We need a 400 W AC servo motor with a holding brake and an absolute encoder, for machine builders who run small vertical axes on our 200 V drives. Plan on 30,000 a year. We make motors and drives on our own lines. The toolroom can build new tools but is short of people, so let one tool serve twice where it can. The assembly line works from above and can't turn a half-built motor over.

The front has to fit existing machines: 60 mm square flange, pilot 50 h7 and 3 mm high, four 4.5 mm holes on a 70 mm circle with M4 screws put in from the motor's side, and a plain 14 h6 shaft reaching 30 mm from the mounting face. Behind that face there's 150 mm. On the connector side nothing may stand more than 42 mm from the shaft's axis with the plugs off. Keep it under 2.2 kg. Our three cable plugs exist already, so their contacts and screws are fixed. Allow for a 50 N tug on each.

It must give 1.27 N m at 3,000 rpm all day and 4.5 N m in bursts, and run up to 6,000 rpm. The drive supplies 2.5 A, or 9.1 A at peak. Customers bolt it to an aluminium plate of about 250 x 250 x 6 mm in air of 40 °C. The shaft takes 245 N sideways at its middle and 88 N pushing in, with 20,000 hours from the bearings. It gets hosed down, so IP67 with the plugs on, except at the shaft. With the power off the brake must hold 1.3 N m with no more than 1 degree of play, and it must release on 24 V, less 10 %, whichever way round it's wired. The encoder needs 23 bits a turn, and must still know its turn count after a power cut, without a battery.

# The design

**What the numbers ask**

The flange fixes the diameter, so torque has to come from length. Brake, encoder and two bearings share the same 150 mm. The front bearing sees the side load, the rear one the thrust, and the brake must work when hot and worn.

I stack four casing pieces behind the mounting face: front shield to 8.5 mm, stator shell to 71.5, brake housing to 101 and encoder cover to 139.5. All share a square outline with recessed corners. An M4 head 7 mm across then has over 1.4 mm to the body, and a straight key reaches it.

**Torque inside a 60 mm square**

The core is 56 mm across and 42 long, with a 34 mm bore. Rated torque asks a shear of 1,270 / (2π x 17² x 42) = 0.017 N/mm² at the bore, reasonable for a motor cooled through its flange.

A one-piece core, wound from inside, needs a lane for the needle. Halfway up the slot there are about 7 mm between the teeth, and a 2 mm lane would take 29 % of that. I split the core instead: a twelve-tooth star, and a yoke ring shrunk over it. Ready-wound coils slide on from outside with 0.3 mm between neighbours. Each has 52 turns of 0.5 mm wire. Thin bridges, 0.5 mm by 2.8, join the tooth tips and leak little flux.

Ten poles of N45SH magnets sit on the rotor. Twelve slots and ten poles cog 60 times a turn, every 6 degrees, so two rows staggered by 3 degrees largely cancel it. One rotor sheet serves both rows, since the second pack is turned over. At 6,000 rpm a 3.3 g magnet pulls 0.0033 x 0.015 x 628² = 20 N. On its 8 x 21 mm base that is 0.12 MPa, where epoxy bears several even when warm, and a 0.2 mm glass band backs it up. The band runs 0.3 mm from the stator.

I estimate 1.34 N m at 2.5 A and 4.55 at 9.1 A with warm magnets.

**Getting the heat out**

Cold copper loss is 3 x 2.5² x 2 ohm = 37.5 W. Hot copper, iron and the rest bring the estimate to 71 W, with the frame near 90 °C and the winding near 110 °C on the customer's plate. The insulation is class F. Bare metal at 90 °C burns at a touch, so the shell's side carries a hot-surface label, and the manual asks for a slotted guard where hands can reach the motor. The heat test is run with such a guard on.

The shell is shrunk on with 0.09 mm of interference. Between 20 and 90 °C aluminium outgrows steel by 56 x 11e-6 x 70 = 0.043 mm, so 0.047 mm is left for grip and tolerances. Filled epoxy buries the winding and ring board, carries heat, and keeps brake dust off live parts. The price is a stator that can't be rewound. A steel shell would add about 40 cm³ x 5.1 g = 0.2 kg, a large part of the mass margin.

**Bearings, shaft and the encoder's gap**

The rear bearing could sit ahead of the brake, but the code disc would then hang beyond the whole brake. Behind the brake, the bearing's rear face is 17 mm from the disc. This 6001 is clamped between the brake's magnet body and a screwed plate. The front 6003 floats against an 80 N wave washer, which takes up thermal growth.

The bearing centres are 95.5 mm apart, and the side load acts 19.5 mm ahead of the front one. The front bearing carries 245 x 115 / 95.5 = 295 N and the rear one 50 N. With the washer's 80 N of thrust, the front's equivalent load is about 324 N. At a 6.0 kN rating it lasts (6,000 / 324)³ million turns, about 35,000 hours at 3,000 rpm. The rear also takes 88 + 80 = 168 N of thrust, an equivalent load of about 297 N. At 5.1 kN that gives 28,000 hours, so the rear bearing decides.

The shaft is C45, turned and ground. Where the 14 mm end meets its shoulder, bending is 32 x 245 x 12.5 / (π x 14³) = 11 MPa. Even tripled for the notch, that is far below the 250 MPa or so that C45 endures in reversed bending.

**A brake that doesn't care about polarity**

A permanent-magnet brake has no play, but its coil must oppose the magnet, so polarity matters. I use springs and a coil. Six springs of 24.5 N press an armature on a friction disc. Two faces at 18 mm mean radius hold 2 x 0.35 x 147 x 0.018 = 1.85 N m, and 1.48 N m if friction falls to 0.28. With worn linings the springs give 142 N, and that becomes 1.43 N m.

The disc floats on a square hub. Their clearance gives 0.47 degrees of play, and the armature on its three spacers another 0.26. The square is therefore broached. The spacers' length sets the air gap and is ground. At 120 °C and 21.6 V I estimate 330 N of pull across the new 0.1 mm gap, and 156 N at 0.2 mm, where the springs push with 142 N.

**Position without a battery**

A simple magnetic sensor on the shaft's end falls well short of 23 bits, so the encoder is optical. An LED shines through a glass disc of 512 lines, and each line is divided by 16,384. The disc is centred by its tracks to 0.003 mm while the shaft turns, and the final test stores the remaining error.

A gear train could count turns, but it would wear at 6,000 rpm. Instead, a ring magnet fires a pulse wire, whose pulse powers a small counter with lasting memory on the board, which isn't drawn. A drawn steel cup screens outside fields. The brake's own field still arrives along the shaft, so the ring magnet is sized to outweigh it.

**Water, plugs and wires**

Three O-rings of 1 mm cord sit on the spigots, squeezed by a fifth, and a fourth under the encoder receptacle. All casing screws lie outside the spigot seals. The power and brake receptacles are bedded in epoxy.

The brake and encoder plugs screw into casing metal. The power plug screws into inserts in its receptacle, which a dovetail in the stator's resin holds down. Three leads run from there to the ring board and an earth lead to a screw in the shell. Two leads serve the brake, and a five-wire harness the encoder.

**Making 30,000 a year**

Shield, housing and cover are die cast in A380 with draft, and machined only at fits, faces and holes. The shell has a constant outline, so it is sawn from an extrusion and bored. Core sheets and brake plates are stamped. The magnet body is cold forged with its coil groove. Insulators and encoder carrier are moulded in PPS for the heat, receptacles in PBT round their contacts. One contact pin serves the brake and encoder receptacles. Bearings, magnets, O-rings, screws and electronic parts are bought.

**Building from above, and service**

The shield lies face down. Washer, rotor, stator and brake housing follow from above. The brake is on 24 V then, so that its disc floats while the shaft is turned until the hub finds the square. Four M3 x 95 screws tie the stack. The rear bearing is pressed on with the shaft's tip on an anvil, so the force bypasses the front bearing. Clamp plate, encoder and cover follow.

Four screws release the cover, and the harness has slack to unplug it. A new code disc needs centring again.

**Check against the brief**

- Flange, pilot, holes and shaft: met, 60 mm square, 50 h7 x 3, four 4.5 mm on 70, and 14 h6 with its tip 30 mm out. The shaft's shoulder stays 0.5 mm below the pilot's face.
- Fit of our three plugs: not shown. Contacts and screw places are to be checked against the plugs' drawings before tools are cut.
- Length: met, 139.5 mm of 150. Height from the axis: met, 37.2 mm with the shipping cap on, of 42.
- Mass: met at the 1.9 kg design figure, of 2.2. To be weighed.
- Torque at the drive's currents: to be tested. The peak has 1 % in hand.
- 6,000 rpm: missed with cold magnets, and to be tested warm. The motor's own voltage is 1.34 / 2.5 / 3 x 628 x √3 = 194 V, so little torque is left there without field weakening, least with cold magnets. Magnets 70 °C colder are about 8 % stronger, and 194 x 1.08 = 210 V is beyond a 200 V drive. Our drive must therefore weaken the field near top speed, and the current and heat this costs are to be worked out from the winding's inductance. The model that follows doesn't have this yet, and it holds up the release.
- Heat on the plate: to be tested. The encoder runs near 95 °C and its plug is rated to 105 °C.
- Shaft loads and 20,000 hours: met for fatigue at 3,000 rpm, 28,000 hours at the rear. At a steady 6,000 rpm it would be 14,000, but the brief asks for 3,000 all day and 6,000 only as the top speed. The 20,000 hold up to a mean of about 4,200 rpm; the buyer has yet to say whether customers run faster, and if so the rear bearing must grow. Grease life is to be tested.
- IP67: to be tested. The shaft has no seal.
- Holding torque: met, 2 x 0.35 x 142 x 0.018 = 1.79 N m of 1.3, with worn linings at their specified least friction. If friction falls to 0.28 it is 1.43, and the springs may then be at most 9 % weak. Play: met, 0.73 degrees of 1, as long as the square's clearance stays within 0.09 mm.
- Release: to be tested. When worn, hot and on low voltage, it has only 10 % in hand.
- 23 bits: met in resolution. Turn counting beside the released brake's field: to be tested.
- Cable tug: met for a straight pull, to be tested sideways. The dovetail's overhangs see 50 N / 19 mm² = 2.6 MPa, a small part of what PBT and epoxy bear, and the other plugs pull on metal threads.
- Assembly: met. The motor is never turned over, and all that joins it on the line comes from above, the harness plug too. A plug from the side would fit in 5 mm between board and steel cup, but the line can't reach it. The upright one stands 6.6 mm high and its wires arch 3.5 mm over it, so the cup leaves 11 mm. Subassemblies such as the brake housing are turned at side benches, and the shipping cap goes on at packing.
- Shared tools: met for the rotor sheet and the contact pin.

design.py (build123d, millimetres) builds the pieces and their assembly, and ends with product, the parts list, where each made piece names the folder of its shop programs. Its other words: bodies: what moves as one, the first standing still; joins: how the copies of a body hold; joints: a tree, each at 0 in the pose drawn; after: joints that move first; stops: copies that meet at the end of a range; springs: their two ends; cables: drawn only; order: each copy with the way it comes from, and how far; show: about six seconds of the product at work; stands: false if it is held, hung or bolted down; mounted: what a wall, door or bench holds; in_place: wound, tied or threaded where it sits; yearly: how many are made in a year; spec: the ratings, loads, sizes and flows of such a product; drives: what moves each axis; tools: tool points with their payload. Part 1 of 2:

FILE: design.py
"""AC servo motor, 400 W, 3000 rpm, 200 V, 60 mm flange, with holding brake and batteryless absolute encoder.

Pieces on the shaft's line are built with z to the rear and y up; receptacles are built upright.
A name that ends in _AT is a distance behind the mounting face.
"""
from math import cos, radians, sin, tan

from build123d import *


# Fits and threads
PRESS, KNURL, SHRINK = 0.04, 0.09, 0.09  # interference: pressed, pressed over a knurl, shrunk on hot
SLIP, MOULDED_PLAY = 0.02, 0.3  # clearance: a ground shaft in a hub, a moulding in its seat
STOCK = 0.5  # machining stock on the castings
PITCH, CLEARANCE = {1.6: 0.35, 2: 0.4, 2.5: 0.45, 3: 0.5}, {1.6: 1.8, 2: 2.2, 2.5: 2.7, 3: 3.4}  # ISO 261 and ISO 273
SUNK_HEAD = {2: 4.5, 2.5: 5.6}  # ISO 10642

# Outline of the body
FRAME, BODY, FLAT, EDGE_R, RECESS_R = 60, 59.4, 39.4, 2, 4
BODY_LENGTH = 139.5
SHELL_AT, HOUSING_AT, COVER_AT = 8.5, 71.5, 101
CORNER = (15.8, 26.3)  # tie screws here, a quarter turn apart; the cover's screws at the mirrored places
TIE_HOLE, TIE_LENGTH, HEAD_ROOM_R, HEAD_ROOM = CLEARANCE[3], 95, 3.2, 2
TIE_THREAD = 5.5
SPIGOT, SPIGOT_PLAY, LEAD_IN = 3, 0.04, 0.3
CORD, GROOVE_W, GROOVE_DEPTH, GROOVE_FROM = 1, 1.4, 0.8, 0.5  # O-rings on the spigots
LABEL, LABEL_AT = (25, 25, 0.2, 2), 40  # hot-surface sign on the shell's side

# Front shield: IEC 60072 style flange, pilot 50 h7, four holes on a 70 circle
FLANGE_T, FLANGE_R, FLANGE_DRAFT = 6, 4.5, 2
FLANGE_BREAK = 0.3  # chamfer round the mounting face
PILOT_D, PILOT_H, BOLT_CIRCLE, BOLT_HOLE, OPENING_D = 50, 3, 70, 4.5, 22
POCKET_R, POCKET_SPAN, POCKET_DEPTH, POCKET_DRAFT = (20.5, 23.5), 72, 2.5, 3
FRONT_SPIGOT_D, FRONT_WALL, FRONT_BOSS_D, FRONT_BOSS_AT = 55.5, 1.2, 40.5, 9.5
TROUGH_D, TROUGH_AT, TROUGH_MOUTH = 51.8, 3, (0.8, 1.2)  # cored out round the bearing's boss, and flared to clear the winding

# Bearings (ISO 15): bore, outside, width, outside of the inner ring, ball
FRONT_BEARING, REAR_BEARING = (17, 35, 10, 21.4, 4.8), (12, 28, 8, 17.1, 4.8)  # 6003 and 6001
WASHER_ROOM, WAVE_WASHER = 1.3, (34.4, 28, 0.5)
FRONT_BEARING_AT = FRONT_WALL - PILOT_H + WASHER_ROOM

# Stator, 12 slots: 4 coils of 52 turns to a phase, in star, 2 ohm; with warm magnets 1.34 N m at 2.5 A and 4.55 N m at 9.1 A
# At rated torque the motor loses 71 W; on a plate of 250 x 250 x 6 in air of 40 C the frame reaches about 90 C and the winding 110 C, in class F
TEETH, SHEET, SHEETS, STACK_AT = 12, 0.5, 84, 16.5
STACK_PLAY = 0.6  # each stack is made up to its height within half a sheet, and a wound coil is this much longer inside
STATOR_D, STATOR_BORE, TOOTH_W, TIP_R, YOKE_R = 56, 34, 4.4, 17.7, 24.8
TOOTH_SEAT, TOOTH_PLAY, FIRST_TOOTH = 0.4, 0.03, 75
BRIDGE, BRIDGE_LENGTH = 0.5, 2.8  # thin, long bridges let little flux pass the coils by
# Six layers of wire, 0.566 over the enamel, have 11 + 10 + 11 + 10 + 8 + 4 = 54 places for the 52 turns; copper fills 57 % of the section
COIL_BUILD, COIL_CORNER, COIL_END = 3.2, 0.8, 2.3
LINER, LINER_OVERHANG, LINER_PLAY, SLOT_GAP, YOKE_GAP = 0.2, 1.5, 0.05, 0.3, 0.1  # paper all round each side of a coil
FORMER_FLANGE, FORMER_DRAFT = 0.9, 0.5  # the end insulators
GATE_POCKET_D, GATE_SINK, GATE_R = (2.4, 1.8), 0.6, 21  # a pocket under each insulator's saddle keeps the stub of its gate off the tooth
PIN_BLOCK, PIN_BLOCK_TOP = (6.8, 2.2), 4.5
PIN_D, COIL_PIN_PITCH, COIL_PIN_LENGTH, COIL_PIN_SEAT = 0.8, 4.2, 5.4, 2
RING_D, RING_BORE, RING_T, RING_GAP, RING_HOLE = 54.8, 28, 1.2, 6, 1  # ring board
TERMINAL_ANGLES = {"V": 30, "U": 60, "W": 90}  # one over each of three slots, 2.5 or more from every other pad
POTTING_COVER, POTTING_GAP = 1, 0.4  # resin over all that is live, and air between it and the front shield
STACK = SHEET * SHEETS
STACK_END = STACK_AT + STACK
RING_AT = STACK_END + RING_GAP
COIL_R = (TIP_R + 2 * LINER, YOKE_R - YOKE_GAP - LINER)  # the liner's ends overlap on the inner side
COIL_PIN_R, COIL_PIN_Z = COIL_R[1] + PIN_BLOCK[1] / 2, PIN_BLOCK_TOP - COIL_PIN_SEAT

# Rotor, 10 poles in two staggered rows; each row lies on a bonded pack of sheets
POLES, ROWS, STAGGER, CORE_R, CORE_BORE = 10, 2, 3, 13.6, 17
MAGNET_W, MAGNET_T, MAGNET_EDGE, BAND_T, BALANCE_T = 8, 2.9, 1.9, 0.2, 4
CORE_KEY_W, CORE_KEY_R, CORE_KEY_PLAY = 3, 7.7, (0.05, 0.1)  # a tongue in each sheet, and its play at the sides and the floor of the keyway
ROTOR_D, PACK = 2 * (CORE_R + MAGNET_T), SHEETS // ROWS

# Brake: 6 springs of 24.5 N on two faces at radius 18 hold 1.85 N m at the lining's least friction of 0.35, and still 1.48 N m at 0.28
# At 120 C and on 21.6 V the coil pulls 330 N across the new gap, and 156 N across one worn to 0.2, where the springs have 142 N left
BRAKE_D, BRAKE_PLAY, BRAKE_BORE, BRAKE_LENGTH, WALL_AT, AIR_GAP = 50, 0.15, 15.5, 18.5, 96, 0.1
BRAKE_RELIEF = (21, 0.5)  # clears the rear bearing's inner ring
COIL_GROOVE, COIL_DEPTH, BRAKE_LEAD_HOLE, BRAKE_LEAD_Z = (13, 19), 15, 3, 13.2
SPOOL_WALL, SPOOL_FLANGE, SPOOL_RIM = 1, 1.1, 1
SPOOL_SINK = 0.7  # below the poles, so that the stub of the gate on its face clears the armature
SLEEVE = (BRAKE_LEAD_HOLE, 2.2, 4.6)  # lines the leads' hole
BRAKE_CIRCLE_R, SPACER_ANGLE, MOUNT_R, MOUNT_ANGLE, PLATE_THREAD, MOUNT_THREAD = 22, 90, 21, 30, 4, 6
SPRINGS, SPRING_D, SPRING_WIRE, SPRING_COILS, SPRING_FREE, SPRING_POCKET = 6, 4.2, 0.7, 7, 12.1, (4.5, 9)
ARMATURE_T, ARMATURE_BORE, PLATE_T, PLATE_BORE, PLATE_D = 4, 16, 2.5, 31, 50.4
DISC_D, DISC_T, LINING_BORE, LINING_STEP = 39, 2.5, 33, 0.3
DISC_BOSS, DISC_MOUTH = (29, 2.5), 0.7  # the mouth's lead-in is wider than the disc can stray between the spacers
SPACER_D, SPACER_BORE, SPACER_PLAY = 4.4, CLEARANCE[2.5], 0.1
HUB_AF, HUB_D, HUB_BORE, HUB_LENGTH, HUB_PLAY = 19, 24, 15, 7, 0.06  # with the spacers' play, 0.73 degrees of backlash
HUB_GAP = 1  # to the armature, for all tolerances and the wear of the linings
KEY_W, KEY_LENGTH, KEY_SEAT, KEYWAY = 3, 6, 1.8, 1.4  # DIN 6885 A, a small section for the thin hub
POLE_AT = WALL_AT - BRAKE_LENGTH
ARMATURE_AT = POLE_AT - AIR_GAP - ARMATURE_T
DISC_AT = ARMATURE_AT - DISC_T
PLATE_AT = DISC_AT - PLATE_T
HUB_AT = ARMATURE_AT - HUB_GAP - HUB_LENGTH
SPRING_FITTED = SPRING_POCKET[1] + AIR_GAP

# Brake housing
HOUSING_DRAFT = 1
BRAKE_ROOM_D, BRAKE_SEAT, WALL_T = 52, 1.5, 3
REAR_SPIGOT_D, REAR_ROOM_D, REAR_BOSS_D = 52, 48.4, 33.5
CLAMP_D, CLAMP_T, CLAMP_R, CLAMP_ANGLE, CLAMP_BOSS_D, CLAMP_THREAD = 38.6, 2.5, 16.5, 90, 4.6, 5
COVER_THREAD, PLUG_SCREW_X, PLUG_THREAD = 6, 7.5, 3
CLAMP_PILOT, CLAMP_BORE = 1.5, 24  # the pilot enters the bearing's own bore and so centres the encoder
PINCH = 0.3  # the clamp plate stands clear of its boss, so that it squeezes the rear bearing against the magnet body
REAR_BEARING_END = WALL_AT + REAR_BEARING[2]
CLAMP_AT = REAR_BEARING_END + CLAMP_PILOT

# Encoder; it runs at about 95 C, and the controller reports its temperature to the drive
CARRIER_AT = CLAMP_AT + CLAMP_T
ENCODER_D, CARRIER_H, CARRIER_WALL, DECK, DECK_BORE = 35, 16.4, 1.3, (8.5, 10), 14.6
CARRIER_FEET, FENCE = 0.3, (17, 0.95, 5.5)
POST_R, POST_ANGLE, POST_D, POST_HOLE = 15, 30, 4.6, 2.2
DOWEL, DOWEL_R, DOWEL_ANGLES, DOWEL_HOLE = (2, 20), 14.6, (180, 315), 2.05  # ISO 2338; they place carrier and board on the clamp plate
TRACK_R, LED_WIRE_R, LED_PITCH, LED_HOLE = 10.5, 14.6, 2.54, 0.7
LED_D, LED_H, LED_FLANGE, LED_LEADS = 4.7, 4.2, (5.4, 0.4), 4.5  # TO-46, with a lens that gives a parallel beam 4 across
CODE_D, CODE_BORE, CODE_T, CODE_AT = 25, 10, 1, 121.2
COUNT_MAGNET = (12, 6.2, 1.5)  # at the turn counter its field outweighs what the released brake sends along the shaft
CODE_PLAY = 0.2  # room to centre the disc by its tracks
CODE_HUB_D, STUB_D, STUB_AT, CODE_SCREW_AT, STUB_THREAD, STUB_CENTRE = 14, 8, 115, 118, 8, 4
BOARD_T, BOARD_FLAT, PHOTO_ARRAY, PULSE_SENSOR = 1.6, 12, (4, 5, 1.7), (15, 5, 4.4)
SOCKET, SOCKET_Y, PLUG_NOSE, PLUG_GRIP = (7, 3.4, 5.4), 9.7, (6, 2, 3.6), (7, 2.6, 1.2)  # upright, to be plugged from above
SHIELD_D, SHIELD_H, SHIELD_T, SHIELD_R, SHIELD_HOLE = 37.6, 26.5, 0.5, 4.5, 9
BOARD_AT = CARRIER_AT + CARRIER_H

# Encoder cover
COVER_FLANGE, COVER_NOTCH = 7, (12, 16, 2.2)
CUP_D, CUP_R, CUP_BORE, CUP_END, COVER_SEAT = (43, 41.52), 6.5, (39.4, 37.9), 2, 3.8  # the cup has more draft than its pedestal, for the fillet at their root
PEDESTAL_Y, PEDESTAL_W, PEDESTAL_FACE, HARNESS_HOLE, SEAL_SEAT = 23.4, 14, 19, 7, 9.7

# Shaft: output end 14 h6 x 30; its centre hole is the cone of DIN 332 A1 without the pilot
SHAFT_D, SHAFT_OUT, SHAFT_STEP_AT, CENTRE_D, SHAFT_EDGE = 14, 30, -2.5, 2.2, 0.5
COLLAR_D, NECK_D = 20, 14

# Receptacles; x is to the right as seen from the shaft
POWER_X, POWER_AT, POWER_BASE, POWER_SHROUD, POWER_SCREWS = 7.3, 60, (24.5, 17, 3.2), (13.5, 12, 6.6), (20, 13)
BLADE_PITCH, BLADE_ROWS, BLADE_W, BLADE_T, BLADE_TOP = 2.9, 5.5, 1.6, 0.5, 6.1
POWER_FLOOR, POWER_RECESS, POWER_RECESS_X, BAR_W, TAIL = (2.2, 3.5), (15.8, 8.4), 1.9, 0.8, (1, 1.9)
WINDOW, WINDOW_X, WINDOW_R, WINDOW_DEPTH = (11.1, 12.5), -1.95, 1.6, 6  # from the middle of the power receptacle
RAIL_H, DOVETAIL = 1.5, (10.2, 8.4, 1)  # two rails in the window, with a dovetail between them that the stator's resin fills
EARTH, LEDGE_SIZE, LEDGE_DEPTH, EARTH_THREAD = (6.7, 1.1), (10, 6.2), 0.8, 5.3  # M3 in the shell's thick corner, on bare metal
LUG_T, LOCK_WASHER, INSERT = 0.5, (6, 3.2, 0.4), (3, 2.5)
BRAKE_PLUG_AT, BRAKE_PLUG, BRAKE_PLUG_R = 92, (10.2, 8, 8.4), 1.6
BRAKE_PLUG_Y, BRAKE_PINS, BRAKE_WINDOW, BRAKE_WINDOW_AT, BRAKE_WINDOW_DEPTH = 28, [(-1.2, 0), (1.2, 0)], (6.5, 5), 91.4, 4
BRAKE_PLUG_SEAT = (BRAKE_PLUG[0] + MOULDED_PLAY, BRAKE_PLUG[1] + MOULDED_PLAY)
CAP_SKIRT, CAP_WALL, CAP_RIB = (21, 16, 2.2), 0.8, 1.6
CAP_GRIP, GRIP_RIB_D = 0.1, 1.2  # the cap clears the shroud but for four ribs, which bend its walls out so far and hold about 8 N
SIGNAL_AT, SIGNAL_BASE, SIGNAL_SHROUD = 118.3, (13, 17, 1.2), (7, 8.6, 5.8)
SIGNAL_PINS = [(-1.3, 1.9), (-1.3, -1.9), (0, 0), (1.3, -1.9), (1.3, 1.9)]
SIGNAL_SCREWS, SIGNAL_PLUG_SCREWS, SIGNAL_THREAD = [(0, 6.7), (0, -6.7)], [(4.6, 6.2), (-4.6, -6.2)], 2.4
PIN_FLOOR, PIN_NOSE, PIN_COLLAR, PIN_TAIL = 2, 5.6, (1.4, 0.8, 1.2), 2
PLASTIC_DRAFT, ROOT_R = 1, 0.3
SIGNAL_SINK = PIN_FLOOR - SIGNAL_BASE[2]

LOW = (Align.CENTER, Align.CENTER, Align.MIN)
HIGH = (Align.CENTER, Align.CENTER, Align.MAX)
CUT = Mode.SUBTRACT


def polar(r, angle):
    return r * cos(radians(angle)), r * sin(radians(angle))


def circle_of(r, count, first=0):
    return [polar(r, first + 360 * k / count) for k in range(count)]


def tapered(size, length, draft):
    return size - 2 * length * tan(radians(draft))


def pinwheel(x, y):
    return [(x, y), (-y, x), (-x, -y), (y, -x)]


TIES, COVER_SCREWS = pinwheel(*CORNER), pinwheel(-CORNER[0], CORNER[1])
BOLTS = circle_of(BOLT_CIRCLE / 2, 4, 45)
SPACERS, MOUNTS = circle_of(BRAKE_CIRCLE_R, 3, SPACER_ANGLE), circle_of(MOUNT_R, 3, MOUNT_ANGLE)
SPRING_SEATS = circle_of(BRAKE_CIRCLE_R, SPRINGS)
CLAMP_SCREWS, POSTS = circle_of(CLAMP_R, 3, CLAMP_ANGLE), circle_of(POST_R, 3, POST_ANGLE)
DOWELS = [polar(DOWEL_R, a) for a in DOWEL_ANGLES]
TOOTH_ANGLES = [FIRST_TOOTH + 360 * k / TEETH for k in range(TEETH)]
POLE_ANGLES = [90 + STAGGER * (row - 0.5) + 360 * k / POLES for row in range(ROWS) for k in range(POLES)]
COIL_PINS = [tuple(Vector(COIL_PIN_R, side * COIL_PIN_PITCH / 2).rotate(Axis.Z, a))[:2] for a in TOOTH_ANGLES for side in (-1, 1)]
TERMINALS = {phase: polar(COIL_PIN_R, a) for phase, a in TERMINAL_ANGLES.items()}
BLADES = [(k - 1.5) * BLADE_PITCH for k in range(4)]
LED_PADS = [(LED_WIRE_R, side * LED_PITCH / 2) for side in (-1, 1)]


def half_section(points, rounds=()):
    """The (radius, z) section of a turned shape; rounds are (corner's number, radius)."""
    with BuildSketch(Plane.XZ) as section:
        Polygon(*points, align=None)
        for k, r in rounds:
            fillet(section.vertices().sort_by_distance(points[k])[0], r)
    return section.sketch


def body_outline(across=BODY):
    """The square with recessed corners that shield, shell, housing and cover share."""
    with BuildSketch() as outline:
        Rectangle(across, FLAT + across - BODY)
        Rectangle(FLAT + across - BODY, across)
        inner = lambda v: max(abs(v.X), abs(v.Y)) < across / 2 - 1
        fillet(outline.vertices().filter_by(inner), RECESS_R - (across - BODY) / 2)
        fillet(outline.vertices().filter_by(inner, reverse=True), EDGE_R + (across - BODY) / 2)
    return outline.sketch


def head_rooms(z):
    """Open corners for the heads of the tie screws."""
    with BuildSketch(Plane.XY.offset(z)) as rooms:
        with PolarLocations(0, 4), Locations((CORNER[0] - HEAD_ROOM_R, CORNER[1] - HEAD_ROOM_R)):
            RectangleRounded(14, 14, HEAD_ROOM_R, align=Align.MIN)
    return rooms.sketch


def to_axis(side, rounds=()):
    """All that lies between a turned contour and the axis."""
    return half_section([*side, (0, side[-1][1]), (0, side[0][1])], rounds)


def to_outside(side):
    """All that lies outside a turned contour."""
    return half_section([*side, (FRAME, side[-1][1]), (FRAME, side[0][1])])


def mouth(d, z, way):
    """The lead-in of a bore that runs from z along way."""
    return [(d / 2 + LEAD_IN, z), (d / 2, z + way * LEAD_IN)]


def step_down(d, next_d, z):
    return [(d / 2, z), (next_d / 2, z)]


def spigot_side(d, z, way):
    """A spigot for a bore d, from its tip past the O-ring groove to its shoulder at z."""
    r, root = (d - SPIGOT_PLAY) / 2, d / 2 - GROOVE_DEPTH
    steps = [(r - LEAD_IN, SPIGOT), (r, SPIGOT - LEAD_IN), (r, GROOVE_FROM + GROOVE_W), (root, GROOVE_FROM + GROOVE_W), (root, GROOVE_FROM), (r, GROOVE_FROM), (r, 0)]
    return [(x, z + way * h) for x, h in steps]


def rough_spigot(d, root, tip):
    """A spigot as cast, with stock and draft."""
    return to_axis([(d / 2 + STOCK, root), (d / 2 + STOCK / 2, tip)])


def top_face(y, z=0, x=0):
    """A plane on the upper side of a piece that lies along the shaft."""
    return Plane((x, y, z), x_dir=(-1, 0, 0), z_dir=(0, 1, 0))


def underside(z=0):
    return Plane((0, 0, z), x_dir=(1, 0, 0), z_dir=(0, 0, -1))


def rounded(w, h, r, plane=Plane.XY, at=((0, 0),)):
    with BuildSketch(plane) as shape:
        with Locations(*at):
            RectangleRounded(w, h, r)
    return shape.sketch


def drafted(outline, z0, z1, angle):
    """A sketch on XY, drawn from z0 up or down to z1, narrowing by the draft angle."""
    way = 1 if z1 > z0 else -1
    with BuildPart() as prism:
        extrude(outline.moved(Pos(0, 0, z0)), abs(z1 - z0), dir=(0, 0, way))
    root = Plane((0, 0, z0), z_dir=(0, 0, way))
    return Part([solid.draft(solid.faces().filter_by(lambda f: abs(f.normal_at().Z) < 0.01), root, angle) for solid in prism.solids()])


def roots(part, z):
    """The edges of what stands on, or is sunk into, the largest flat face at this height."""
    face = part.faces().filter_by(Plane.XY).filter_by_position(Axis.Z, z - 0.01, z + 0.01).sort_by(SortBy.AREA)[-1]
    return max(face.inner_wires(), key=lambda wire: wire.length).edges()


def cored(outline, z0, z1, angle, r):
    """A drafted pocket's room, with the edge of its floor rounded."""
    with BuildPart() as core:
        add(drafted(outline, z0, z1, angle))
        fillet(core.edges().group_by(Axis.Z)[-1 if z1 > z0 else 0], r)
    return core.part


# ---------------------------------------------------------------- casing


# Turned contours as (radius, z), each from its free end inward, but the trough's flare outward to its mouth
SHELL_LENGTH, HOUSING_LENGTH, COVER_LENGTH = HOUSING_AT - SHELL_AT, COVER_AT - HOUSING_AT, BODY_LENGTH - COVER_AT
WALL_Z, BOSS_Z = WALL_AT - HOUSING_AT, CLAMP_AT - PINCH - HOUSING_AT
PILOT_SIDE = [(PILOT_D / 2 - 0.5, -PILOT_H), (PILOT_D / 2, 0.5 - PILOT_H), (PILOT_D / 2, 0)]
TROUGH_FLARE = [(TROUGH_D / 2, SHELL_AT + SPIGOT - TROUGH_MOUTH[1]), (TROUGH_D / 2 + TROUGH_MOUTH[0], SHELL_AT + SPIGOT)]
FRONT_SEAT = [*mouth(FRONT_BEARING[1], FRONT_BOSS_AT, -1), *step_down(FRONT_BEARING[1], OPENING_D, FRONT_WALL - PILOT_H), (OPENING_D / 2, -PILOT_H)]
SHELL_BORE = [*mouth(STATOR_D, SHELL_LENGTH, -1), *step_down(STATOR_D, FRONT_SPIGOT_D, STACK_AT - SHELL_AT), *mouth(FRONT_SPIGOT_D, 0, 1)[::-1]]
# The brake's seat and the rear bearing's bore, which runs through
HOUSING_BORE = [*mouth(BRAKE_D, WALL_Z - BRAKE_SEAT - LEAD_IN, 1), (BRAKE_D / 2, WALL_Z), *mouth(REAR_BEARING[1], WALL_Z, 1), *mouth(REAR_BEARING[1], BOSS_Z, -1)[::-1]]
COVER_BORE = [*mouth(REAR_SPIGOT_D, 0, 1), (REAR_SPIGOT_D / 2, COVER_SEAT), (CUP_BORE[0] / 2 - 0.5, COVER_SEAT)]


def front_shield_casting():
    seat_r, floor, boss_r, tip = FRONT_BEARING[1] / 2, FRONT_WALL - PILOT_H + STOCK, FRONT_BOSS_D / 2, SHELL_AT + SPIGOT
    with BuildSketch() as pocket:
        Circle(POCKET_R[1])
        Circle(POCKET_R[0], mode=CUT)
        Polygon((0, 0), polar(FRAME, -POCKET_SPAN / 2), polar(FRAME, POCKET_SPAN / 2), align=None, mode=Mode.INTERSECT)
        fillet(pocket.vertices(), 0.5)
    with BuildPart() as casting:
        extrude(rounded(FRAME, FRAME, FLANGE_R), -STOCK)
        add(drafted(rounded(FRAME, FRAME, FLANGE_R), 0, FLANGE_T, FLANGE_DRAFT))
        add(drafted(body_outline(tapered(FRAME, FLANGE_T, FLANGE_DRAFT)), FLANGE_T, SHELL_AT + STOCK, FLANGE_DRAFT))
        revolve(rough_spigot(PILOT_D, 0, -PILOT_H), Axis.Z)
        revolve(rough_spigot(FRONT_SPIGOT_D, SHELL_AT, tip), Axis.Z)
        trough = [(boss_r + 0.4, TROUGH_AT), (TROUGH_D / 2 - 0.5, TROUGH_AT), *TROUGH_FLARE, (0, tip), (0, FRONT_BOSS_AT), (boss_r, FRONT_BOSS_AT)]
        revolve(half_section(trough, [(0, 1), (1, 1)]), Axis.Z, mode=CUT)
        revolve(to_axis([(seat_r - 0.25, FRONT_BOSS_AT), (seat_r - 0.8, floor), (OPENING_D / 2 - 0.3, floor), (OPENING_D / 2 - STOCK, -PILOT_H)], [(1, 0.8)]), Axis.Z, mode=CUT)
        with PolarLocations(0, 4):
            add(cored(pocket.sketch, -PILOT_H, POCKET_DEPTH - PILOT_H, POCKET_DRAFT, ROOT_R), mode=CUT)
    return casting.part


def make_front_shield():
    with BuildPart() as shield:
        add(front_shield_casting())
        revolve(to_outside(PILOT_SIDE), Axis.Z, mode=CUT)
        chamfer(shield.faces().filter_by(Plane.XY).sort_by(lambda face: abs(face.center().Z))[0].outer_wire().edges(), FLANGE_BREAK)
        revolve(to_outside(spigot_side(FRONT_SPIGOT_D, SHELL_AT, 1)), Axis.Z, mode=CUT)
        revolve(to_axis(FRONT_SEAT), Axis.Z, mode=CUT)
        with Locations(underside()), Locations(*BOLTS):
            CounterSinkHole(BOLT_HOLE / 2, BOLT_HOLE / 2 + LEAD_IN, FLANGE_T, 90)
        with Locations(Plane.XY.offset(SHELL_AT)), Locations(*TIES):
            Cylinder(3 / 2, TIE_THREAD, align=HIGH, mode=CUT)
    return shield.part


LEDGE_XY = (EARTH[0] - (LEDGE_SIZE[0] - LEDGE_SIZE[1]) / 2, EARTH[1])


def shell_window(place):
    """The window under the power receptacle, and the ledge for the earth screw beside it"""
    with BuildPart() as window:
        extrude(rounded(*WINDOW, WINDOW_R, place, [(WINDOW_X, 0)]), -WINDOW_DEPTH)
        extrude(rounded(*LEDGE_SIZE, WINDOW_R, place, [LEDGE_XY]), -LEDGE_DEPTH)
    return window.part


def make_stator_shell():
    seat = top_face(BODY / 2, POWER_AT - SHELL_AT, -POWER_X)
    with BuildPart() as shell:
        extrude(body_outline(), SHELL_LENGTH)
        revolve(to_axis(SHELL_BORE), Axis.Z, mode=CUT)
        with Locations(*TIES):
            Hole(TIE_HOLE / 2)
        add(shell_window(seat), mode=CUT)
        with Locations(seat), Locations(EARTH):
            Cylinder(3 / 2, 8, align=HIGH, mode=CUT)
    return shell.part


def brake_housing_casting():
    back, tip, top = WALL_Z + WALL_T, HOUSING_LENGTH + SPIGOT, BOSS_Z + STOCK
    boss_r, seat_r = REAR_BOSS_D / 2, REAR_BEARING[1] / 2
    with BuildPart() as casting:
        extrude(body_outline(), -STOCK)
        add(drafted(body_outline(), 0, HOUSING_LENGTH + STOCK, HOUSING_DRAFT))
        revolve(rough_spigot(STATOR_D, 0, -SPIGOT), Axis.Z)
        revolve(rough_spigot(REAR_SPIGOT_D, HOUSING_LENGTH, tip), Axis.Z)
        revolve(to_axis([(REAR_ROOM_D / 2, tip), (REAR_ROOM_D / 2 - 0.4, back)], [(1, 0.4)]), Axis.Z, mode=CUT)
        with Locations(Plane.XY.offset(back)):
            Cone(boss_r + 0.45, boss_r, top - back, align=LOW)
            with Locations(*CLAMP_SCREWS):
                Cone(CLAMP_BOSS_D / 2 + 0.45, CLAMP_BOSS_D / 2, top - back, align=LOW)
        fillet(roots(casting, back), 0.6)
        inside = [(BRAKE_ROOM_D / 2, -SPIGOT), HOUSING_BORE[0], (BRAKE_D / 2 - 0.35, WALL_Z - BRAKE_SEAT + 0.2), (BRAKE_D / 2 - STOCK, WALL_Z - STOCK),
                  (seat_r - 0.8, WALL_Z - STOCK), (seat_r - 0.25, top)]
        revolve(to_axis(inside), Axis.Z, mode=CUT)
        extrude(head_rooms(HOUSING_LENGTH - HEAD_ROOM), HEAD_ROOM + STOCK, mode=CUT)
    return casting.part


def make_brake_housing():
    plug = BRAKE_PLUG_AT - HOUSING_AT
    with BuildPart() as housing:
        add(brake_housing_casting())
        revolve(to_outside(spigot_side(STATOR_D, 0, -1)), Axis.Z, mode=CUT)
        revolve(to_outside(spigot_side(REAR_SPIGOT_D, HOUSING_LENGTH, 1)), Axis.Z, mode=CUT)
        split(bisect_by=Plane.XY.offset(BOSS_Z), keep=Keep.BOTTOM)
        revolve(to_axis(HOUSING_BORE), Axis.Z, mode=CUT)
        with Locations(*TIES):
            Hole(TIE_HOLE / 2)
        with Locations(Plane.XY.offset(HOUSING_LENGTH)), Locations(*COVER_SCREWS):
            Cylinder(2.5 / 2, COVER_THREAD, align=HIGH, mode=CUT)
        with Locations(Plane.XY.offset(BOSS_Z)), Locations(*CLAMP_SCREWS):
            Cylinder(2 / 2, CLAMP_THREAD, align=HIGH, mode=CUT)
        with Locations(Plane.XY.offset(WALL_Z)), Locations(*MOUNTS):
            Cylinder(CLEARANCE[2.5] / 2, WALL_T, align=LOW, mode=CUT)
        # seat and lead window of the brake receptacle, and the threads for its plug
        extrude(rounded(*BRAKE_PLUG_SEAT, BRAKE_PLUG_R, top_face(BRAKE_PLUG_Y, plug)), 3, mode=CUT)
        extrude(rounded(*BRAKE_WINDOW, BRAKE_PLUG_R, top_face(BRAKE_PLUG_Y, BRAKE_WINDOW_AT - HOUSING_AT)), -BRAKE_WINDOW_DEPTH, mode=CUT)
        with Locations(top_face(BODY / 2, plug)), GridLocations(2 * PLUG_SCREW_X, 0, 2, 1):
            Cylinder(2 / 2, PLUG_THREAD, align=HIGH, mode=CUT)
    return housing.part


def encoder_cover_casting():
    across, floor, (narrow, wide, drop) = tapered(BODY, HOUSING_LENGTH, HOUSING_DRAFT), COVER_LENGTH - CUP_END, COVER_NOTCH
    pedestal = rounded(PEDESTAL_W, 6, 0.9, at=[(0, PEDESTAL_Y + 0.8 - 3)])
    with BuildSketch(Plane((0, across / 2 - drop, COVER_FLANGE), x_dir=(1, 0, 0), z_dir=(0, 1, -1)).offset(-1)) as notch:
        Polygon((-narrow / 2, 0), (-wide / 2, -drop), (wide / 2, -drop), (narrow / 2, 0), align=None)
    with BuildPart() as casting:
        extrude(body_outline(across), -STOCK)
        add(drafted(body_outline(across), 0, COVER_FLANGE, FLANGE_DRAFT))
        fillet(casting.edges().group_by(Axis.Z)[-1], 0.8)
        extrude(notch.sketch, 6, mode=CUT)  # for the plug's cable
        revolve(to_axis([(CUP_D[0] / 2, COVER_FLANGE), (CUP_D[1] / 2, COVER_LENGTH)], [(1, CUP_R)]), Axis.Z)
        add(drafted(pedestal, COVER_FLANGE, SIGNAL_AT - COVER_AT + SIGNAL_BASE[1] / 2, 1.2))
        fillet(roots(casting, COVER_FLANGE), 0.6)
        inside = [(REAR_SPIGOT_D / 2 - 0.25, -STOCK), (REAR_SPIGOT_D / 2 - 0.6, COVER_SEAT - STOCK), (CUP_BORE[0] / 2, COVER_SEAT - STOCK), (CUP_BORE[1] / 2, floor)]
        revolve(to_axis(inside, [(3, CUP_R - CUP_END)]), Axis.Z, mode=CUT)
        extrude(head_rooms(-STOCK), HEAD_ROOM + STOCK, mode=CUT)
    return casting.part


def make_encoder_cover():
    with BuildPart() as cover:
        add(encoder_cover_casting())
        split(bisect_by=Plane.XY, keep=Keep.TOP)
        revolve(to_axis(COVER_BORE[:-1]), Axis.Z, mode=CUT)
        with Locations(*COVER_SCREWS):
            Cylinder(CLEARANCE[2.5] / 2, COVER_FLANGE, align=LOW, mode=CUT)
        # face, lead hole and O-ring seat for the encoder receptacle, and blind threads for it and for its plug
        with Locations(top_face(PEDESTAL_Y, SIGNAL_AT - COVER_AT)):
            Box(PEDESTAL_W + 2, PEDESTAL_FACE, 2, align=LOW, mode=CUT)
            Cylinder(HARNESS_HOLE / 2, 7, align=HIGH, mode=CUT)
            Cylinder(SEAL_SEAT / 2, GROOVE_DEPTH, align=HIGH, mode=CUT)
            for d, places in ((1.6, SIGNAL_SCREWS), (2, SIGNAL_PLUG_SCREWS)):
                with Locations(*places):
                    Cylinder(d / 2, SIGNAL_THREAD, align=HIGH, mode=CUT)
    return cover.part


# ---------------------------------------------------------------- stator


def make_star_lamination():
    with BuildPart() as star:
        with BuildSketch() as outline:
            RegularPolygon(TIP_R, TEETH, major_radius=False, rotation=180 / TEETH)
            with PolarLocations(0, TEETH):
                Rectangle(YOKE_R + TOOTH_SEAT, TOOTH_W, align=(Align.MIN, Align.CENTER))
            chamfer(outline.vertices().filter_by(lambda v: Vector(v).length > YOKE_R), 0.2)  # leads the coils on
            Circle(STATOR_BORE / 2, mode=CUT)
            with PolarLocations(STATOR_BORE / 2 + BRIDGE, TEETH, 180 / TEETH):
                RectangleRounded(2, BRIDGE_LENGTH, 0.4, align=(Align.MIN, Align.CENTER), mode=CUT)
        extrude(amount=SHEET)
    return star.part


def make_yoke_lamination():
    with BuildPart() as yoke:
        with BuildSketch():
            Circle((STATOR_D + SHRINK) / 2)
            RegularPolygon(YOKE_R, TEETH, major_radius=False, rotation=180 / TEETH, mode=CUT)
            with PolarLocations(0, TEETH):
                Rectangle(YOKE_R + TOOTH_SEAT - PRESS / 2, TOOTH_W + 2 * TOOTH_PLAY, align=(Align.MIN, Align.CENTER), mode=CUT)
        extrude(amount=SHEET)
    return yoke.part


SLOT_SLOPE = tan(radians(180 / TEETH))
COIL_WINDOW = (TOOTH_W + 2 * (LINER_PLAY + LINER), STACK + 2 * COIL_END)


def slot_half_width(r):
    """How far a liner or insulator may reach from its tooth's middle, so far out along the tooth."""
    return r * SLOT_SLOPE - SLOT_GAP / 2


def coil_side(grow=0, lap=0):
    """The section of one side of a coil on a tooth along y, grown by its liner: it deepens outward with the slot, up to the last layer."""
    near, far, (inner, outer) = COIL_WINDOW[0] / 2, COIL_WINDOW[0] / 2 + COIL_BUILD, COIL_R
    foot, knee = inner - grow - lap, (far + LINER + SLOT_GAP / 2) / SLOT_SLOPE
    return [(near - grow, foot), (slot_half_width(foot) - LINER + grow, foot), (far + grow, knee), (far + grow, outer + grow), (near - grow, outer + grow)]


def make_slot_liner():
    """Closed round the coil's side: one thickness of it lies toward the iron, and two between phases."""
    with BuildPart() as liner:
        with BuildSketch():
            Polygon(*coil_side(LINER, LINER), align=None)
            Polygon(*coil_side(), align=None, mode=CUT)
        extrude(amount=STACK / 2 + LINER_OVERHANG, both=True)
    return liner.part


def coil_outline():
    """z runs out along the tooth from the motor's axis, and y to the rear."""
    (_, inner), _, (_, knee), (_, outer), _ = coil_side()
    last_layer = rounded(*(size + 2 * COIL_BUILD for size in COIL_WINDOW), COIL_CORNER + COIL_BUILD)
    with BuildPart() as outline:
        add(drafted(last_layer, knee, inner, 180 / TEETH))
        extrude(last_layer.moved(Pos(0, 0, knee)), outer - knee)
    return outline.part


def make_coil():
    with BuildPart() as coil:
        add(coil_outline())
        extrude(rounded(*COIL_WINDOW, COIL_CORNER), YOKE_R, mode=CUT)
    return coil.part


INSULATOR_PINS = [Pos(side * COIL_PIN_PITCH / 2, COIL_PIN_R, COIL_PIN_Z) for side in (-1, 1)]


def end_insulator(gap, flanges, draft):
    """A saddle for the coil's end, gap above the end face of a tooth along y. Its flanges (width, from, to, top) stand on the liners' ends."""
    inner, outer = COIL_R[0] - FORMER_FLANGE, max(COIL_R[1], *(flange[2] for flange in flanges))
    with BuildPart() as insulator:
        with Locations((0, inner, gap)):
            Box(TOOTH_W + 2 * LINER_PLAY, min(outer, COIL_R[1] + FORMER_FLANGE) - inner, COIL_END - gap, align=(Align.CENTER, Align.MIN, Align.MIN))
        fillet(insulator.edges().filter_by(Axis.Y).group_by(Axis.Z)[-1], COIL_CORNER)
        for width, start, end, top in flanges:
            plan = rounded(width, end - start, ROOT_R, at=[(0, (start + end) / 2)])
            add(drafted(plan, LINER_OVERHANG, top, draft)) if draft else extrude(plan.moved(Pos(0, 0, LINER_OVERHANG)), top - LINER_OVERHANG)
        with Locations((0, GATE_R, gap)):
            Cone(GATE_POCKET_D[0] / 2, GATE_POCKET_D[1] / 2, GATE_SINK, align=LOW, mode=CUT)
    return insulator.part


INNER_FLANGE = (2 * slot_half_width(COIL_R[0] - FORMER_FLANGE), COIL_R[0] - FORMER_FLANGE, COIL_R[0])


def make_front_insulator(draft=FORMER_DRAFT):
    """It has no outer flange, since the yoke passes over it."""
    return end_insulator(STACK_PLAY, [(*INNER_FLANGE, PIN_BLOCK_TOP)], draft)


def make_rear_insulator(draft=FORMER_DRAFT):
    """Its inner flange carries the ring board, and its outer one the two pins."""
    with BuildPart() as insulator:
        add(end_insulator(0, [(*INNER_FLANGE, RING_GAP), (PIN_BLOCK[0], COIL_R[1], COIL_R[1] + PIN_BLOCK[1], PIN_BLOCK_TOP)], draft))
        with Locations(*INSULATOR_PINS):
            add(make_coil_pin(), mode=CUT)
    return insulator.part


def make_coil_pin():
    with BuildPart() as pin:
        Cylinder(PIN_D / 2, COIL_PIN_LENGTH, align=LOW)
        chamfer(pin.edges().filter_by(GeomType.CIRCLE), 0.1)
    return pin.part


def make_ring_board():
    with BuildPart() as board:
        with BuildSketch():
            Circle(RING_D / 2)
            Circle(RING_BORE / 2, mode=CUT)
            with Locations(*COIL_PINS, *TERMINALS.values()):
                Circle(RING_HOLE / 2, mode=CUT)
        extrude(amount=RING_T)
    return board.part


ALONG_TOOTH = Plane((0, 0, 0), x_dir=(-1, 0, 0), z_dir=(0, 1, 0)).location
TURNED_ROUND = Rot(0, 180, 0)


def tooth(angle, z):
    """On the motor's axis, z behind the mounting face, with y along this tooth."""
    return Pos(0, 0, z) * Rot(0, 0, angle - 90)


def wound_tooth():
    """All the room that a coil takes with its liners, insulators and pins."""
    with BuildPart() as room:
        add(Pos(0, 0, STACK_AT + STACK / 2) * ALONG_TOOTH * coil_outline())
        with BuildSketch(Plane.XY.offset(STACK_AT - LINER_OVERHANG)):
            side = coil_side(LINER, LINER)[1:-1]
            Polygon(*side, *((-x, y) for x, y in reversed(side)), align=None)
        extrude(amount=STACK + 2 * LINER_OVERHANG)
        add(Pos(0, 0, STACK_AT) * TURNED_ROUND * make_front_insulator(0))
        add(Pos(0, 0, STACK_END) * make_rear_insulator(0))
        add([Pos(0, 0, STACK_END) * place * make_coil_pin() for place in INSULATOR_PINS])
    return room.part


def make_potting():
    """Resin, poured round a mandrel in the shell: it buries the winding, the ring board and the leads, shuts them off from the brake, and keys the power receptacle."""
    front, rear = STACK_AT - COIL_END - COIL_BUILD - POTTING_COVER, STACK_END + COIL_PIN_Z + COIL_PIN_LENGTH + POTTING_COVER
    bore, neck, step, shield = STATOR_BORE / 2, RING_BORE / 2 - POTTING_COVER, RING_AT - POTTING_COVER, SHELL_AT + SPIGOT + POTTING_GAP
    (flare_r, flare_z), (tip_r, _) = TROUGH_FLARE
    front_cap = [(bore, STACK_AT), (bore, front), (flare_r - POTTING_GAP, front), (flare_r - POTTING_GAP, flare_z + POTTING_GAP), (tip_r - POTTING_GAP, shield),
                 (FRONT_SPIGOT_D / 2, shield), (FRONT_SPIGOT_D / 2, STACK_AT)]
    rear_cap = [(bore, STACK_END), (STATOR_D / 2, STACK_END), (STATOR_D / 2, rear), (neck, rear), (neck, step), (bore, step)]
    seat = top_face(BODY / 2, POWER_AT, -POWER_X)
    with BuildPart() as potting:
        add(shell_window(seat))
        add(seat.location * power_recess())
        with Locations((0, 0, STACK_AT)):
            Cylinder((STATOR_D + SHRINK) / 2, STACK, align=LOW, mode=CUT)
        revolve(half_section(front_cap), Axis.Z)
        revolve(half_section(rear_cap), Axis.Z)
        with BuildSketch(Plane.XY.offset(STACK_AT)):  # in the middle of each slot
            with PolarLocations(bore + BRIDGE, TEETH, FIRST_TOOTH + 180 / TEETH):
                Rectangle(YOKE_R - bore, SLOT_GAP - LINER_PLAY, align=(Align.MIN, Align.CENTER))
        extrude(amount=STACK)
        with PolarLocations(0, TEETH, FIRST_TOOTH - 90):
            add(wound_tooth(), mode=CUT)
        with Locations((0, 0, RING_AT)):
            add(make_ring(RING_D, RING_BORE, RING_T), mode=CUT)
        for part in (make_power_receptacle(), *(place * make_power_contact() for place in CONTACT_PLACES), earth_room()):
            add(seat.location * part, mode=CUT)
    return potting.part


# ---------------------------------------------------------------- rotor

# Steps of the shaft from its tip to the rear: diameter, and where each ends
SHAFT_STEPS = [
    (SHAFT_D, SHAFT_STEP_AT),
    (FRONT_BEARING[0] + 0.01, FRONT_BEARING_AT + FRONT_BEARING[2]),  # k5
    (COLLAR_D, STACK_AT - BALANCE_T),
    (CORE_BORE + KNURL, STACK_END + BALANCE_T + 0.5),  # straight knurl
    (CORE_BORE - 0.8, HUB_AT),
    (HUB_BORE - SLIP, HUB_AT + HUB_LENGTH),
    (NECK_D, WALL_AT),
    (REAR_BEARING[0] + 0.01, REAR_BEARING_END - LEAD_IN),  # k5
    (STUB_D - SLIP, STUB_AT),
]
KEY_AT = HUB_AT + HUB_LENGTH / 2
CORE_KEYWAY_W, CORE_KEYWAY_R, CORE_KEYWAY_SPAN = CORE_KEY_W + CORE_KEY_PLAY[0], CORE_KEY_R - CORE_KEY_PLAY[1], (STACK_AT - 2, HUB_AT + 2)


def shaft_side(steps=SHAFT_STEPS):
    """(radius, z) along the shaft, with a lead-in at the start of each seat."""
    points = [(steps[0][0] / 2 - SHAFT_EDGE, -SHAFT_OUT), (steps[0][0] / 2, SHAFT_EDGE - SHAFT_OUT)]
    for (d, z), (next_d, _) in zip(steps, steps[1:] + [(0, 0)]):
        r, next_r, edge = d / 2, next_d / 2, SHAFT_EDGE if z == SHAFT_STEP_AT else min(LEAD_IN, abs(d - next_d) / 4)
        points += [(r, z), (next_r - edge, z), (next_r, z + edge)] if next_r > r else [(r, z - edge), (r - edge, z), (next_r, z)]
    return points[:-1]


def make_shaft():
    with BuildPart() as shaft:
        centre = [(0, CENTRE_D / 2 / tan(radians(30)) - SHAFT_OUT), (CENTRE_D / 2, -SHAFT_OUT)]
        rear_centre = [(STUB_CENTRE / 2, STUB_AT), (0, STUB_AT - STUB_CENTRE / 2 / tan(radians(30)))]
        revolve(half_section([*centre, *shaft_side(), *rear_centre], [(4, SHAFT_EDGE)]), Axis.Z)
        with BuildSketch(top_face(CORE_KEYWAY_R, sum(CORE_KEYWAY_SPAN) / 2)):
            SlotOverall(CORE_KEYWAY_SPAN[1] - CORE_KEYWAY_SPAN[0], CORE_KEYWAY_W, rotation=90)
        extrude(amount=CORE_KEY_W, mode=CUT)
        with BuildSketch(top_face(HUB_BORE / 2 - KEY_SEAT, KEY_AT)):
            SlotOverall(KEY_LENGTH, KEY_W, rotation=90)
        extrude(amount=KEY_W, mode=CUT)
        with Locations((0, 0, STUB_AT)):
            Cylinder(3 / 2, STUB_THREAD, align=HIGH, mode=CUT)
    return shaft.part


def make_rotor_lamination():
    """A flat for each magnet, and ribs between them that place the magnets. The tongue lies half the stagger off a pole, and the second pack is turned over"""
    with BuildPart() as lamination:
        with BuildSketch():
            Circle(CORE_R + 1.2)
            with PolarLocations(CORE_R, POLES, POLE_ANGLES[0]):
                Rectangle(3, MAGNET_W + 0.1, align=(Align.MIN, Align.CENTER), mode=CUT)
            Circle(CORE_BORE / 2, mode=CUT)
            with Locations((0, CORE_KEY_R)):
                RectangleRounded(CORE_KEY_W, CORE_KEY_W, ROOT_R, align=(Align.CENTER, Align.MIN))
        extrude(amount=SHEET)
    return lamination.part


def make_magnet():
    """Loaf-shaped, to round off the field"""
    w = MAGNET_W / 2
    with BuildPart() as magnet:
        with BuildSketch():
            with BuildLine():
                Polyline((MAGNET_EDGE, w), (0, w), (0, -w), (MAGNET_EDGE, -w))
                ThreePointArc((MAGNET_EDGE, -w), (MAGNET_T, 0), (MAGNET_EDGE, w))
            make_face()
        extrude(amount=STACK / ROWS)
    return magnet.part


def make_ring(outside, bore, length, lead_in=0):
    with BuildPart() as ring:
        Cylinder(outside / 2, length, align=LOW)
        Hole(bore / 2)
        if lead_in:
            chamfer(ring.edges().filter_by(GeomType.CIRCLE).group_by(Edge.radius)[0], lead_in)
    return ring.part


def make_magnet_band():
    return make_ring(ROTOR_D + 2 * BAND_T, ROTOR_D, STACK)


def make_balance_plate():
    return make_ring(ROTOR_D, CORE_BORE, BALANCE_T)


# ---------------------------------------------------------------- brake


# From the back, past the turned pilot, to the poles
MAGNET_BODY_SIDE = [((BRAKE_D - BRAKE_PLAY) / 2 + step, BRAKE_LENGTH - z) for step, z in ((-LEAD_IN, 0), (0, LEAD_IN), (0, SPIGOT), (0.25, SPIGOT + 0.25), (0.25, BRAKE_LENGTH))]

def make_magnet_body():
    with BuildPart() as body:
        revolve(to_axis(MAGNET_BODY_SIDE), Axis.Z)
        Hole(BRAKE_BORE / 2)
        with Locations((0, 0, BRAKE_LENGTH)):
            Cylinder(BRAKE_RELIEF[0] / 2, BRAKE_RELIEF[1], align=HIGH, mode=CUT)
        with BuildSketch():
            Circle(COIL_GROOVE[1])
            Circle(COIL_GROOVE[0], mode=CUT)
        extrude(amount=COIL_DEPTH, mode=CUT)
        with Locations(*SPRING_SEATS):
            Cylinder(SPRING_POCKET[0] / 2, SPRING_POCKET[1], align=LOW, mode=CUT)
        with Locations(*SPACERS):
            Cylinder(2.5 / 2, PLATE_THREAD, align=LOW, mode=CUT)
        with Locations(Plane.XY.offset(BRAKE_LENGTH)), Locations(*MOUNTS):
            Cylinder(2.5 / 2, MOUNT_THREAD, align=HIGH, mode=CUT)
        with Locations(top_face(COIL_GROOVE[1] - 1, BRAKE_LEAD_Z)):
            Cylinder(BRAKE_LEAD_HOLE / 2, 10, align=LOW, mode=CUT)
        # the leads lie in this slot while the brake slides into its housing
        with BuildSketch(top_face(COIL_GROOVE[1] + SLEEVE[2], BRAKE_LENGTH)):
            SlotCenterToCenter(2 * (BRAKE_LENGTH - BRAKE_LEAD_Z), BRAKE_LEAD_HOLE, rotation=90)
        extrude(amount=3, mode=CUT)
    return body.part


SPOOL_R, SPOOL_H = (COIL_GROOVE[0] + 0.1, COIL_GROOVE[1] - 0.15), COIL_DEPTH - SPOOL_SINK


def spool_channel(outer_r):
    """The section that the brake's winding lies in; the flanges thin toward their rims."""
    root = SPOOL_R[0] + SPOOL_WALL
    rim = SPOOL_FLANGE - (SPOOL_FLANGE - SPOOL_RIM) * (outer_r - root) / (SPOOL_R[1] - root)
    return half_section([(root, SPOOL_FLANGE), (outer_r, rim), (outer_r, SPOOL_H - rim), (root, SPOOL_H - SPOOL_FLANGE)], [(0, ROOT_R), (3, ROOT_R)])


def make_brake_spool():
    with BuildPart() as spool:
        revolve(half_section([(SPOOL_R[0], 0), (SPOOL_R[1], 0), (SPOOL_R[1], SPOOL_H), (SPOOL_R[0] + 0.14, SPOOL_H)]), Axis.Z)
        revolve(spool_channel(SPOOL_R[1]), Axis.Z, mode=CUT)
        extrude(rounded(2.6, BRAKE_LEAD_HOLE, 0.6, Plane.XY.offset(SPOOL_H), [(SPOOL_R[1], 0)]), -SPOOL_FLANGE, mode=CUT)  # notch for the leads
    return spool.part


def make_brake_coil():
    with BuildPart() as coil:
        revolve(spool_channel(SPOOL_R[1] - 0.2), Axis.Z)
    return coil.part


def make_brake_spring():
    return make_ring(SPRING_D, SPRING_D - 2 * SPRING_WIRE, SPRING_FITTED)


def make_armature():
    with BuildPart() as armature:
        with BuildSketch() as face:
            Circle(PLATE_D / 2)
            Circle(ARMATURE_BORE / 2, mode=CUT)
            with PolarLocations(BRAKE_CIRCLE_R + 3, 3, SPACER_ANGLE):
                SlotCenterToCenter(6, SPACER_D + SPACER_PLAY, mode=CUT)
            fillet(face.vertices().filter_by(lambda v: Vector(v).length > PLATE_D / 2 - 0.1 and abs(v.Y) > 1), 1.5)
        extrude(amount=ARMATURE_T)
    return armature.part


def make_fixed_plate():
    with BuildPart() as plate:
        Cylinder(PLATE_D / 2, PLATE_T, align=LOW)
        Hole(PLATE_BORE / 2)
        with Locations(underside()), Locations(*[(x, -y) for x, y in SPACERS]):
            CounterSinkHole(CLEARANCE[2.5] / 2, SUNK_HEAD[2.5] / 2, PLATE_T, 90)
    return plate.part


def make_spacer():
    """Ground to the measured armature and disc, for an air gap within 0.02."""
    return make_ring(SPACER_D, SPACER_BORE, POLE_AT - DISC_AT)


def hub_outline(play, corner_play=None):
    with BuildSketch() as square:
        Rectangle(HUB_AF + play, HUB_AF + play, rotation=45)
        Circle(HUB_D / 2 + (corner_play or 2 * play), mode=Mode.INTERSECT)
    return square.sketch


def make_friction_disc(stock=0):
    """Its boss reaches into the fixed plate to meet the hub. With stock on both linings and in the square, it is the moulding."""
    r, lining, low, high, (boss_d, boss_h) = DISC_D / 2, LINING_BORE / 2, -stock, DISC_T + stock, DISC_BOSS
    with BuildPart() as disc:
        side = [(boss_d / 2 - 0.1, -boss_h), (boss_d / 2, LINING_STEP), (lining - LINING_STEP, LINING_STEP), (lining + stock, low), (r, low), (r - 0.06, high),
                (lining + stock, high), (lining - LINING_STEP, DISC_T - LINING_STEP)]
        revolve(to_axis(side), Axis.Z)
        extrude(hub_outline(HUB_PLAY - 2 * stock), DISC_T + boss_h, both=True, mode=CUT)
        add(drafted(hub_outline(HUB_PLAY + 2 * DISC_MOUTH, 2 * HUB_PLAY + DISC_MOUTH), -boss_h, 2 * DISC_MOUTH - boss_h, 45), mode=CUT)
    return disc.part


HUB_NOSE = [(HUB_D / 2 - 0.6, HUB_LENGTH), (HUB_D / 2 + 0.4, HUB_LENGTH - 1)]  # leads the hub into the disc


def make_brake_hub():
    with BuildPart() as hub:
        extrude(hub_outline(0), HUB_LENGTH)
        revolve(to_outside(HUB_NOSE), Axis.Z, mode=CUT)
        Hole(HUB_BORE / 2)
        Box(KEY_W, HUB_BORE / 2 + KEYWAY, HUB_LENGTH, align=(Align.CENTER, Align.MIN, Align.MIN), mode=CUT)
    return hub.part


def make_key():
    with BuildPart() as key:
        with BuildSketch(top_face(0)):
            SlotOverall(KEY_LENGTH, KEY_W, rotation=90)
        extrude(amount=KEY_W)
    return key.part


CLAMP_SIDE = [((REAR_BEARING[1] - SLIP) / 2 - 0.2, -CLAMP_PILOT), ((REAR_BEARING[1] - SLIP) / 2, 0.2 - CLAMP_PILOT), *step_down(REAR_BEARING[1] - SLIP, CLAMP_D, 0)]


def make_clamp_plate():
    with BuildPart() as plate:
        revolve(to_axis([*CLAMP_SIDE, (CLAMP_D / 2, CLAMP_T)]), Axis.Z)
        Hole(CLAMP_BORE / 2)
        with Locations(*DOWELS):
            Hole(DOWEL[0] / 2)
        with Locations(Plane.XY.offset(CLAMP_T)), Locations(*CLAMP_SCREWS):
            CounterSinkHole(CLEARANCE[2] / 2, SUNK_HEAD[2] / 2, CLAMP_T, 90)
        with Locations(*POSTS):
            Hole(2 / 2)
    return plate.part


# ---------------------------------------------------------------- encoder


DISC_SEAT, HUB_SOCKET, HEAD_SEAT = (z - REAR_BEARING_END for z in (CODE_AT, STUB_AT + 0.5, CODE_SCREW_AT))
HEAD_ROOM_D = 6
CODE_HUB_SIDE = [((CODE_BORE - CODE_PLAY) / 2, DISC_SEAT + CODE_T), *step_down(CODE_BORE - CODE_PLAY, CODE_HUB_D, DISC_SEAT), (CODE_HUB_D / 2, 0)]
CODE_HUB_BORE = [*mouth(STUB_D, 0, 1), *step_down(STUB_D, CLEARANCE[3], HUB_SOCKET), *step_down(CLEARANCE[3], HEAD_ROOM_D, HEAD_SEAT), (HEAD_ROOM_D / 2, DISC_SEAT + CODE_T)]


def make_code_hub():
    """Its skirt clamps the rear bearing's inner ring."""
    with BuildPart() as hub:
        revolve(half_section([*CODE_HUB_SIDE, *CODE_HUB_BORE]), Axis.Z)
    return hub.part


def make_carrier():
    """It stands on its three posts, and two dowels place its deck; a fence keeps the harness off the code disc."""
    r, (under, deck), (fence_w, fence_t, fence_h) = ENCODER_D / 2, DECK, FENCE
    with BuildPart() as carrier:
        revolve(half_section([(r - CARRIER_WALL, CARRIER_FEET), (r, CARRIER_FEET), (r - 0.18, deck), (DECK_BORE / 2, deck), (DECK_BORE / 2, under), (r - CARRIER_WALL - 0.15, under)], [(5, 2 * ROOT_R)]), Axis.Z)
        add(drafted(rounded(fence_w, fence_t, 0.3, at=[(0, CODE_D / 2 + 0.5 + fence_t / 2)]), deck, deck + fence_h, 0.5))
        with Locations(*POSTS):
            Cone(POST_D / 2 - 0.15, POST_D / 2, under, align=LOW)
        with Locations(Plane.XY.offset(deck)), Locations(*POSTS):
            Cone(POST_D / 2 - 0.1, POST_D / 2 - 0.22, CARRIER_H - deck, align=LOW)
        with Locations(*POSTS):
            Cone(POST_HOLE / 2 + 0.09, POST_HOLE / 2, under, align=LOW, mode=CUT)
        with Locations(Plane.XY.offset(under)), Locations(*POSTS):
            Cone(POST_HOLE / 2, POST_HOLE / 2 + 0.08, CARRIER_H - under, align=LOW, mode=CUT)
        with BuildSketch(Plane.XY.offset(under)):
            with Locations((TRACK_R, 0)):
                Circle(LED_D / 2 + 0.05)
            with Locations((LED_WIRE_R, 0)):
                SlotCenterToCenter(LED_PITCH, 1.4, rotation=90)
            with Locations(*DOWELS):
                Circle(DOWEL_HOLE / 2)
        extrude(amount=deck - under, mode=CUT)
    return carrier.part


def make_encoder_board():
    with BuildPart() as board:
        with BuildSketch():
            Circle(ENCODER_D / 2)
            with Locations((0, BOARD_FLAT)):
                Rectangle(ENCODER_D, ENCODER_D, align=(Align.CENTER, Align.MIN), mode=CUT)
            with Locations(*POSTS):
                Circle(POST_HOLE / 2, mode=CUT)
            with Locations(*LED_PADS):
                Circle(LED_HOLE / 2, mode=CUT)
            with Locations(*DOWELS):
                Circle(DOWEL_HOLE / 2, mode=CUT)
        extrude(amount=BOARD_T)
    return board.part


def shield_section(grow):
    """The room inside the drawn cup, grown by so much."""
    r, top = SHIELD_D / 2 - SHIELD_T + grow, SHIELD_H - SHIELD_T + grow
    return half_section([(0, 0), (r, 0), (r, top), (0, top)], [(2, SHIELD_R + grow)])


SHIELD_AT = BODY_LENGTH - CUP_END - SHIELD_H


def make_magnetic_shield():
    with BuildPart() as shield:
        revolve(shield_section(SHIELD_T), Axis.Z)
        revolve(shield_section(0), Axis.Z, mode=CUT)
        with Locations(top_face(0, SIGNAL_AT - SHIELD_AT)):
            Cylinder(SHIELD_HOLE / 2, SHIELD_D, align=LOW, mode=CUT)
    return shield.part


# ---------------------------------------------------------------- receptacles


CONTACT_PLACES = [Plane((x - BLADE_T / 2, 0, 0), x_dir=(0, 1, 0), z_dir=(1, 0, 0)).location for x in BLADES]
INSERT_PLACES = [Pos(0, 0, INSERT[1]) * place for place in GridLocations(*POWER_SCREWS, 2, 2).local_locations]


def power_recess():
    """Room under the receptacle for the solder joints and the earth screw's head"""
    return cored(rounded(*POWER_RECESS, WINDOW_R, at=[(POWER_RECESS_X, 0)]), 0, POWER_FLOOR[0], PLASTIC_DRAFT, ROOT_R)


def dovetail():
    """The room between the rails; it widens toward -x, for draft"""
    root, foot, depth = DOVETAIL
    with BuildPart() as room:
        for x, draft in ((WINDOW_X - WINDOW[0] / 2, 0.15), (WINDOW_X + WINDOW[0] / 2, 0)):
            with BuildSketch(Plane.YZ.offset(x)):
                side = [(root / 2 + draft, 0), (foot / 2 + draft, -depth), (foot / 2 + draft + 0.02, -RAIL_H)]
                Polygon(*side, *((-y, z) for y, z in reversed(side)), align=None)
        loft()
    return room.part
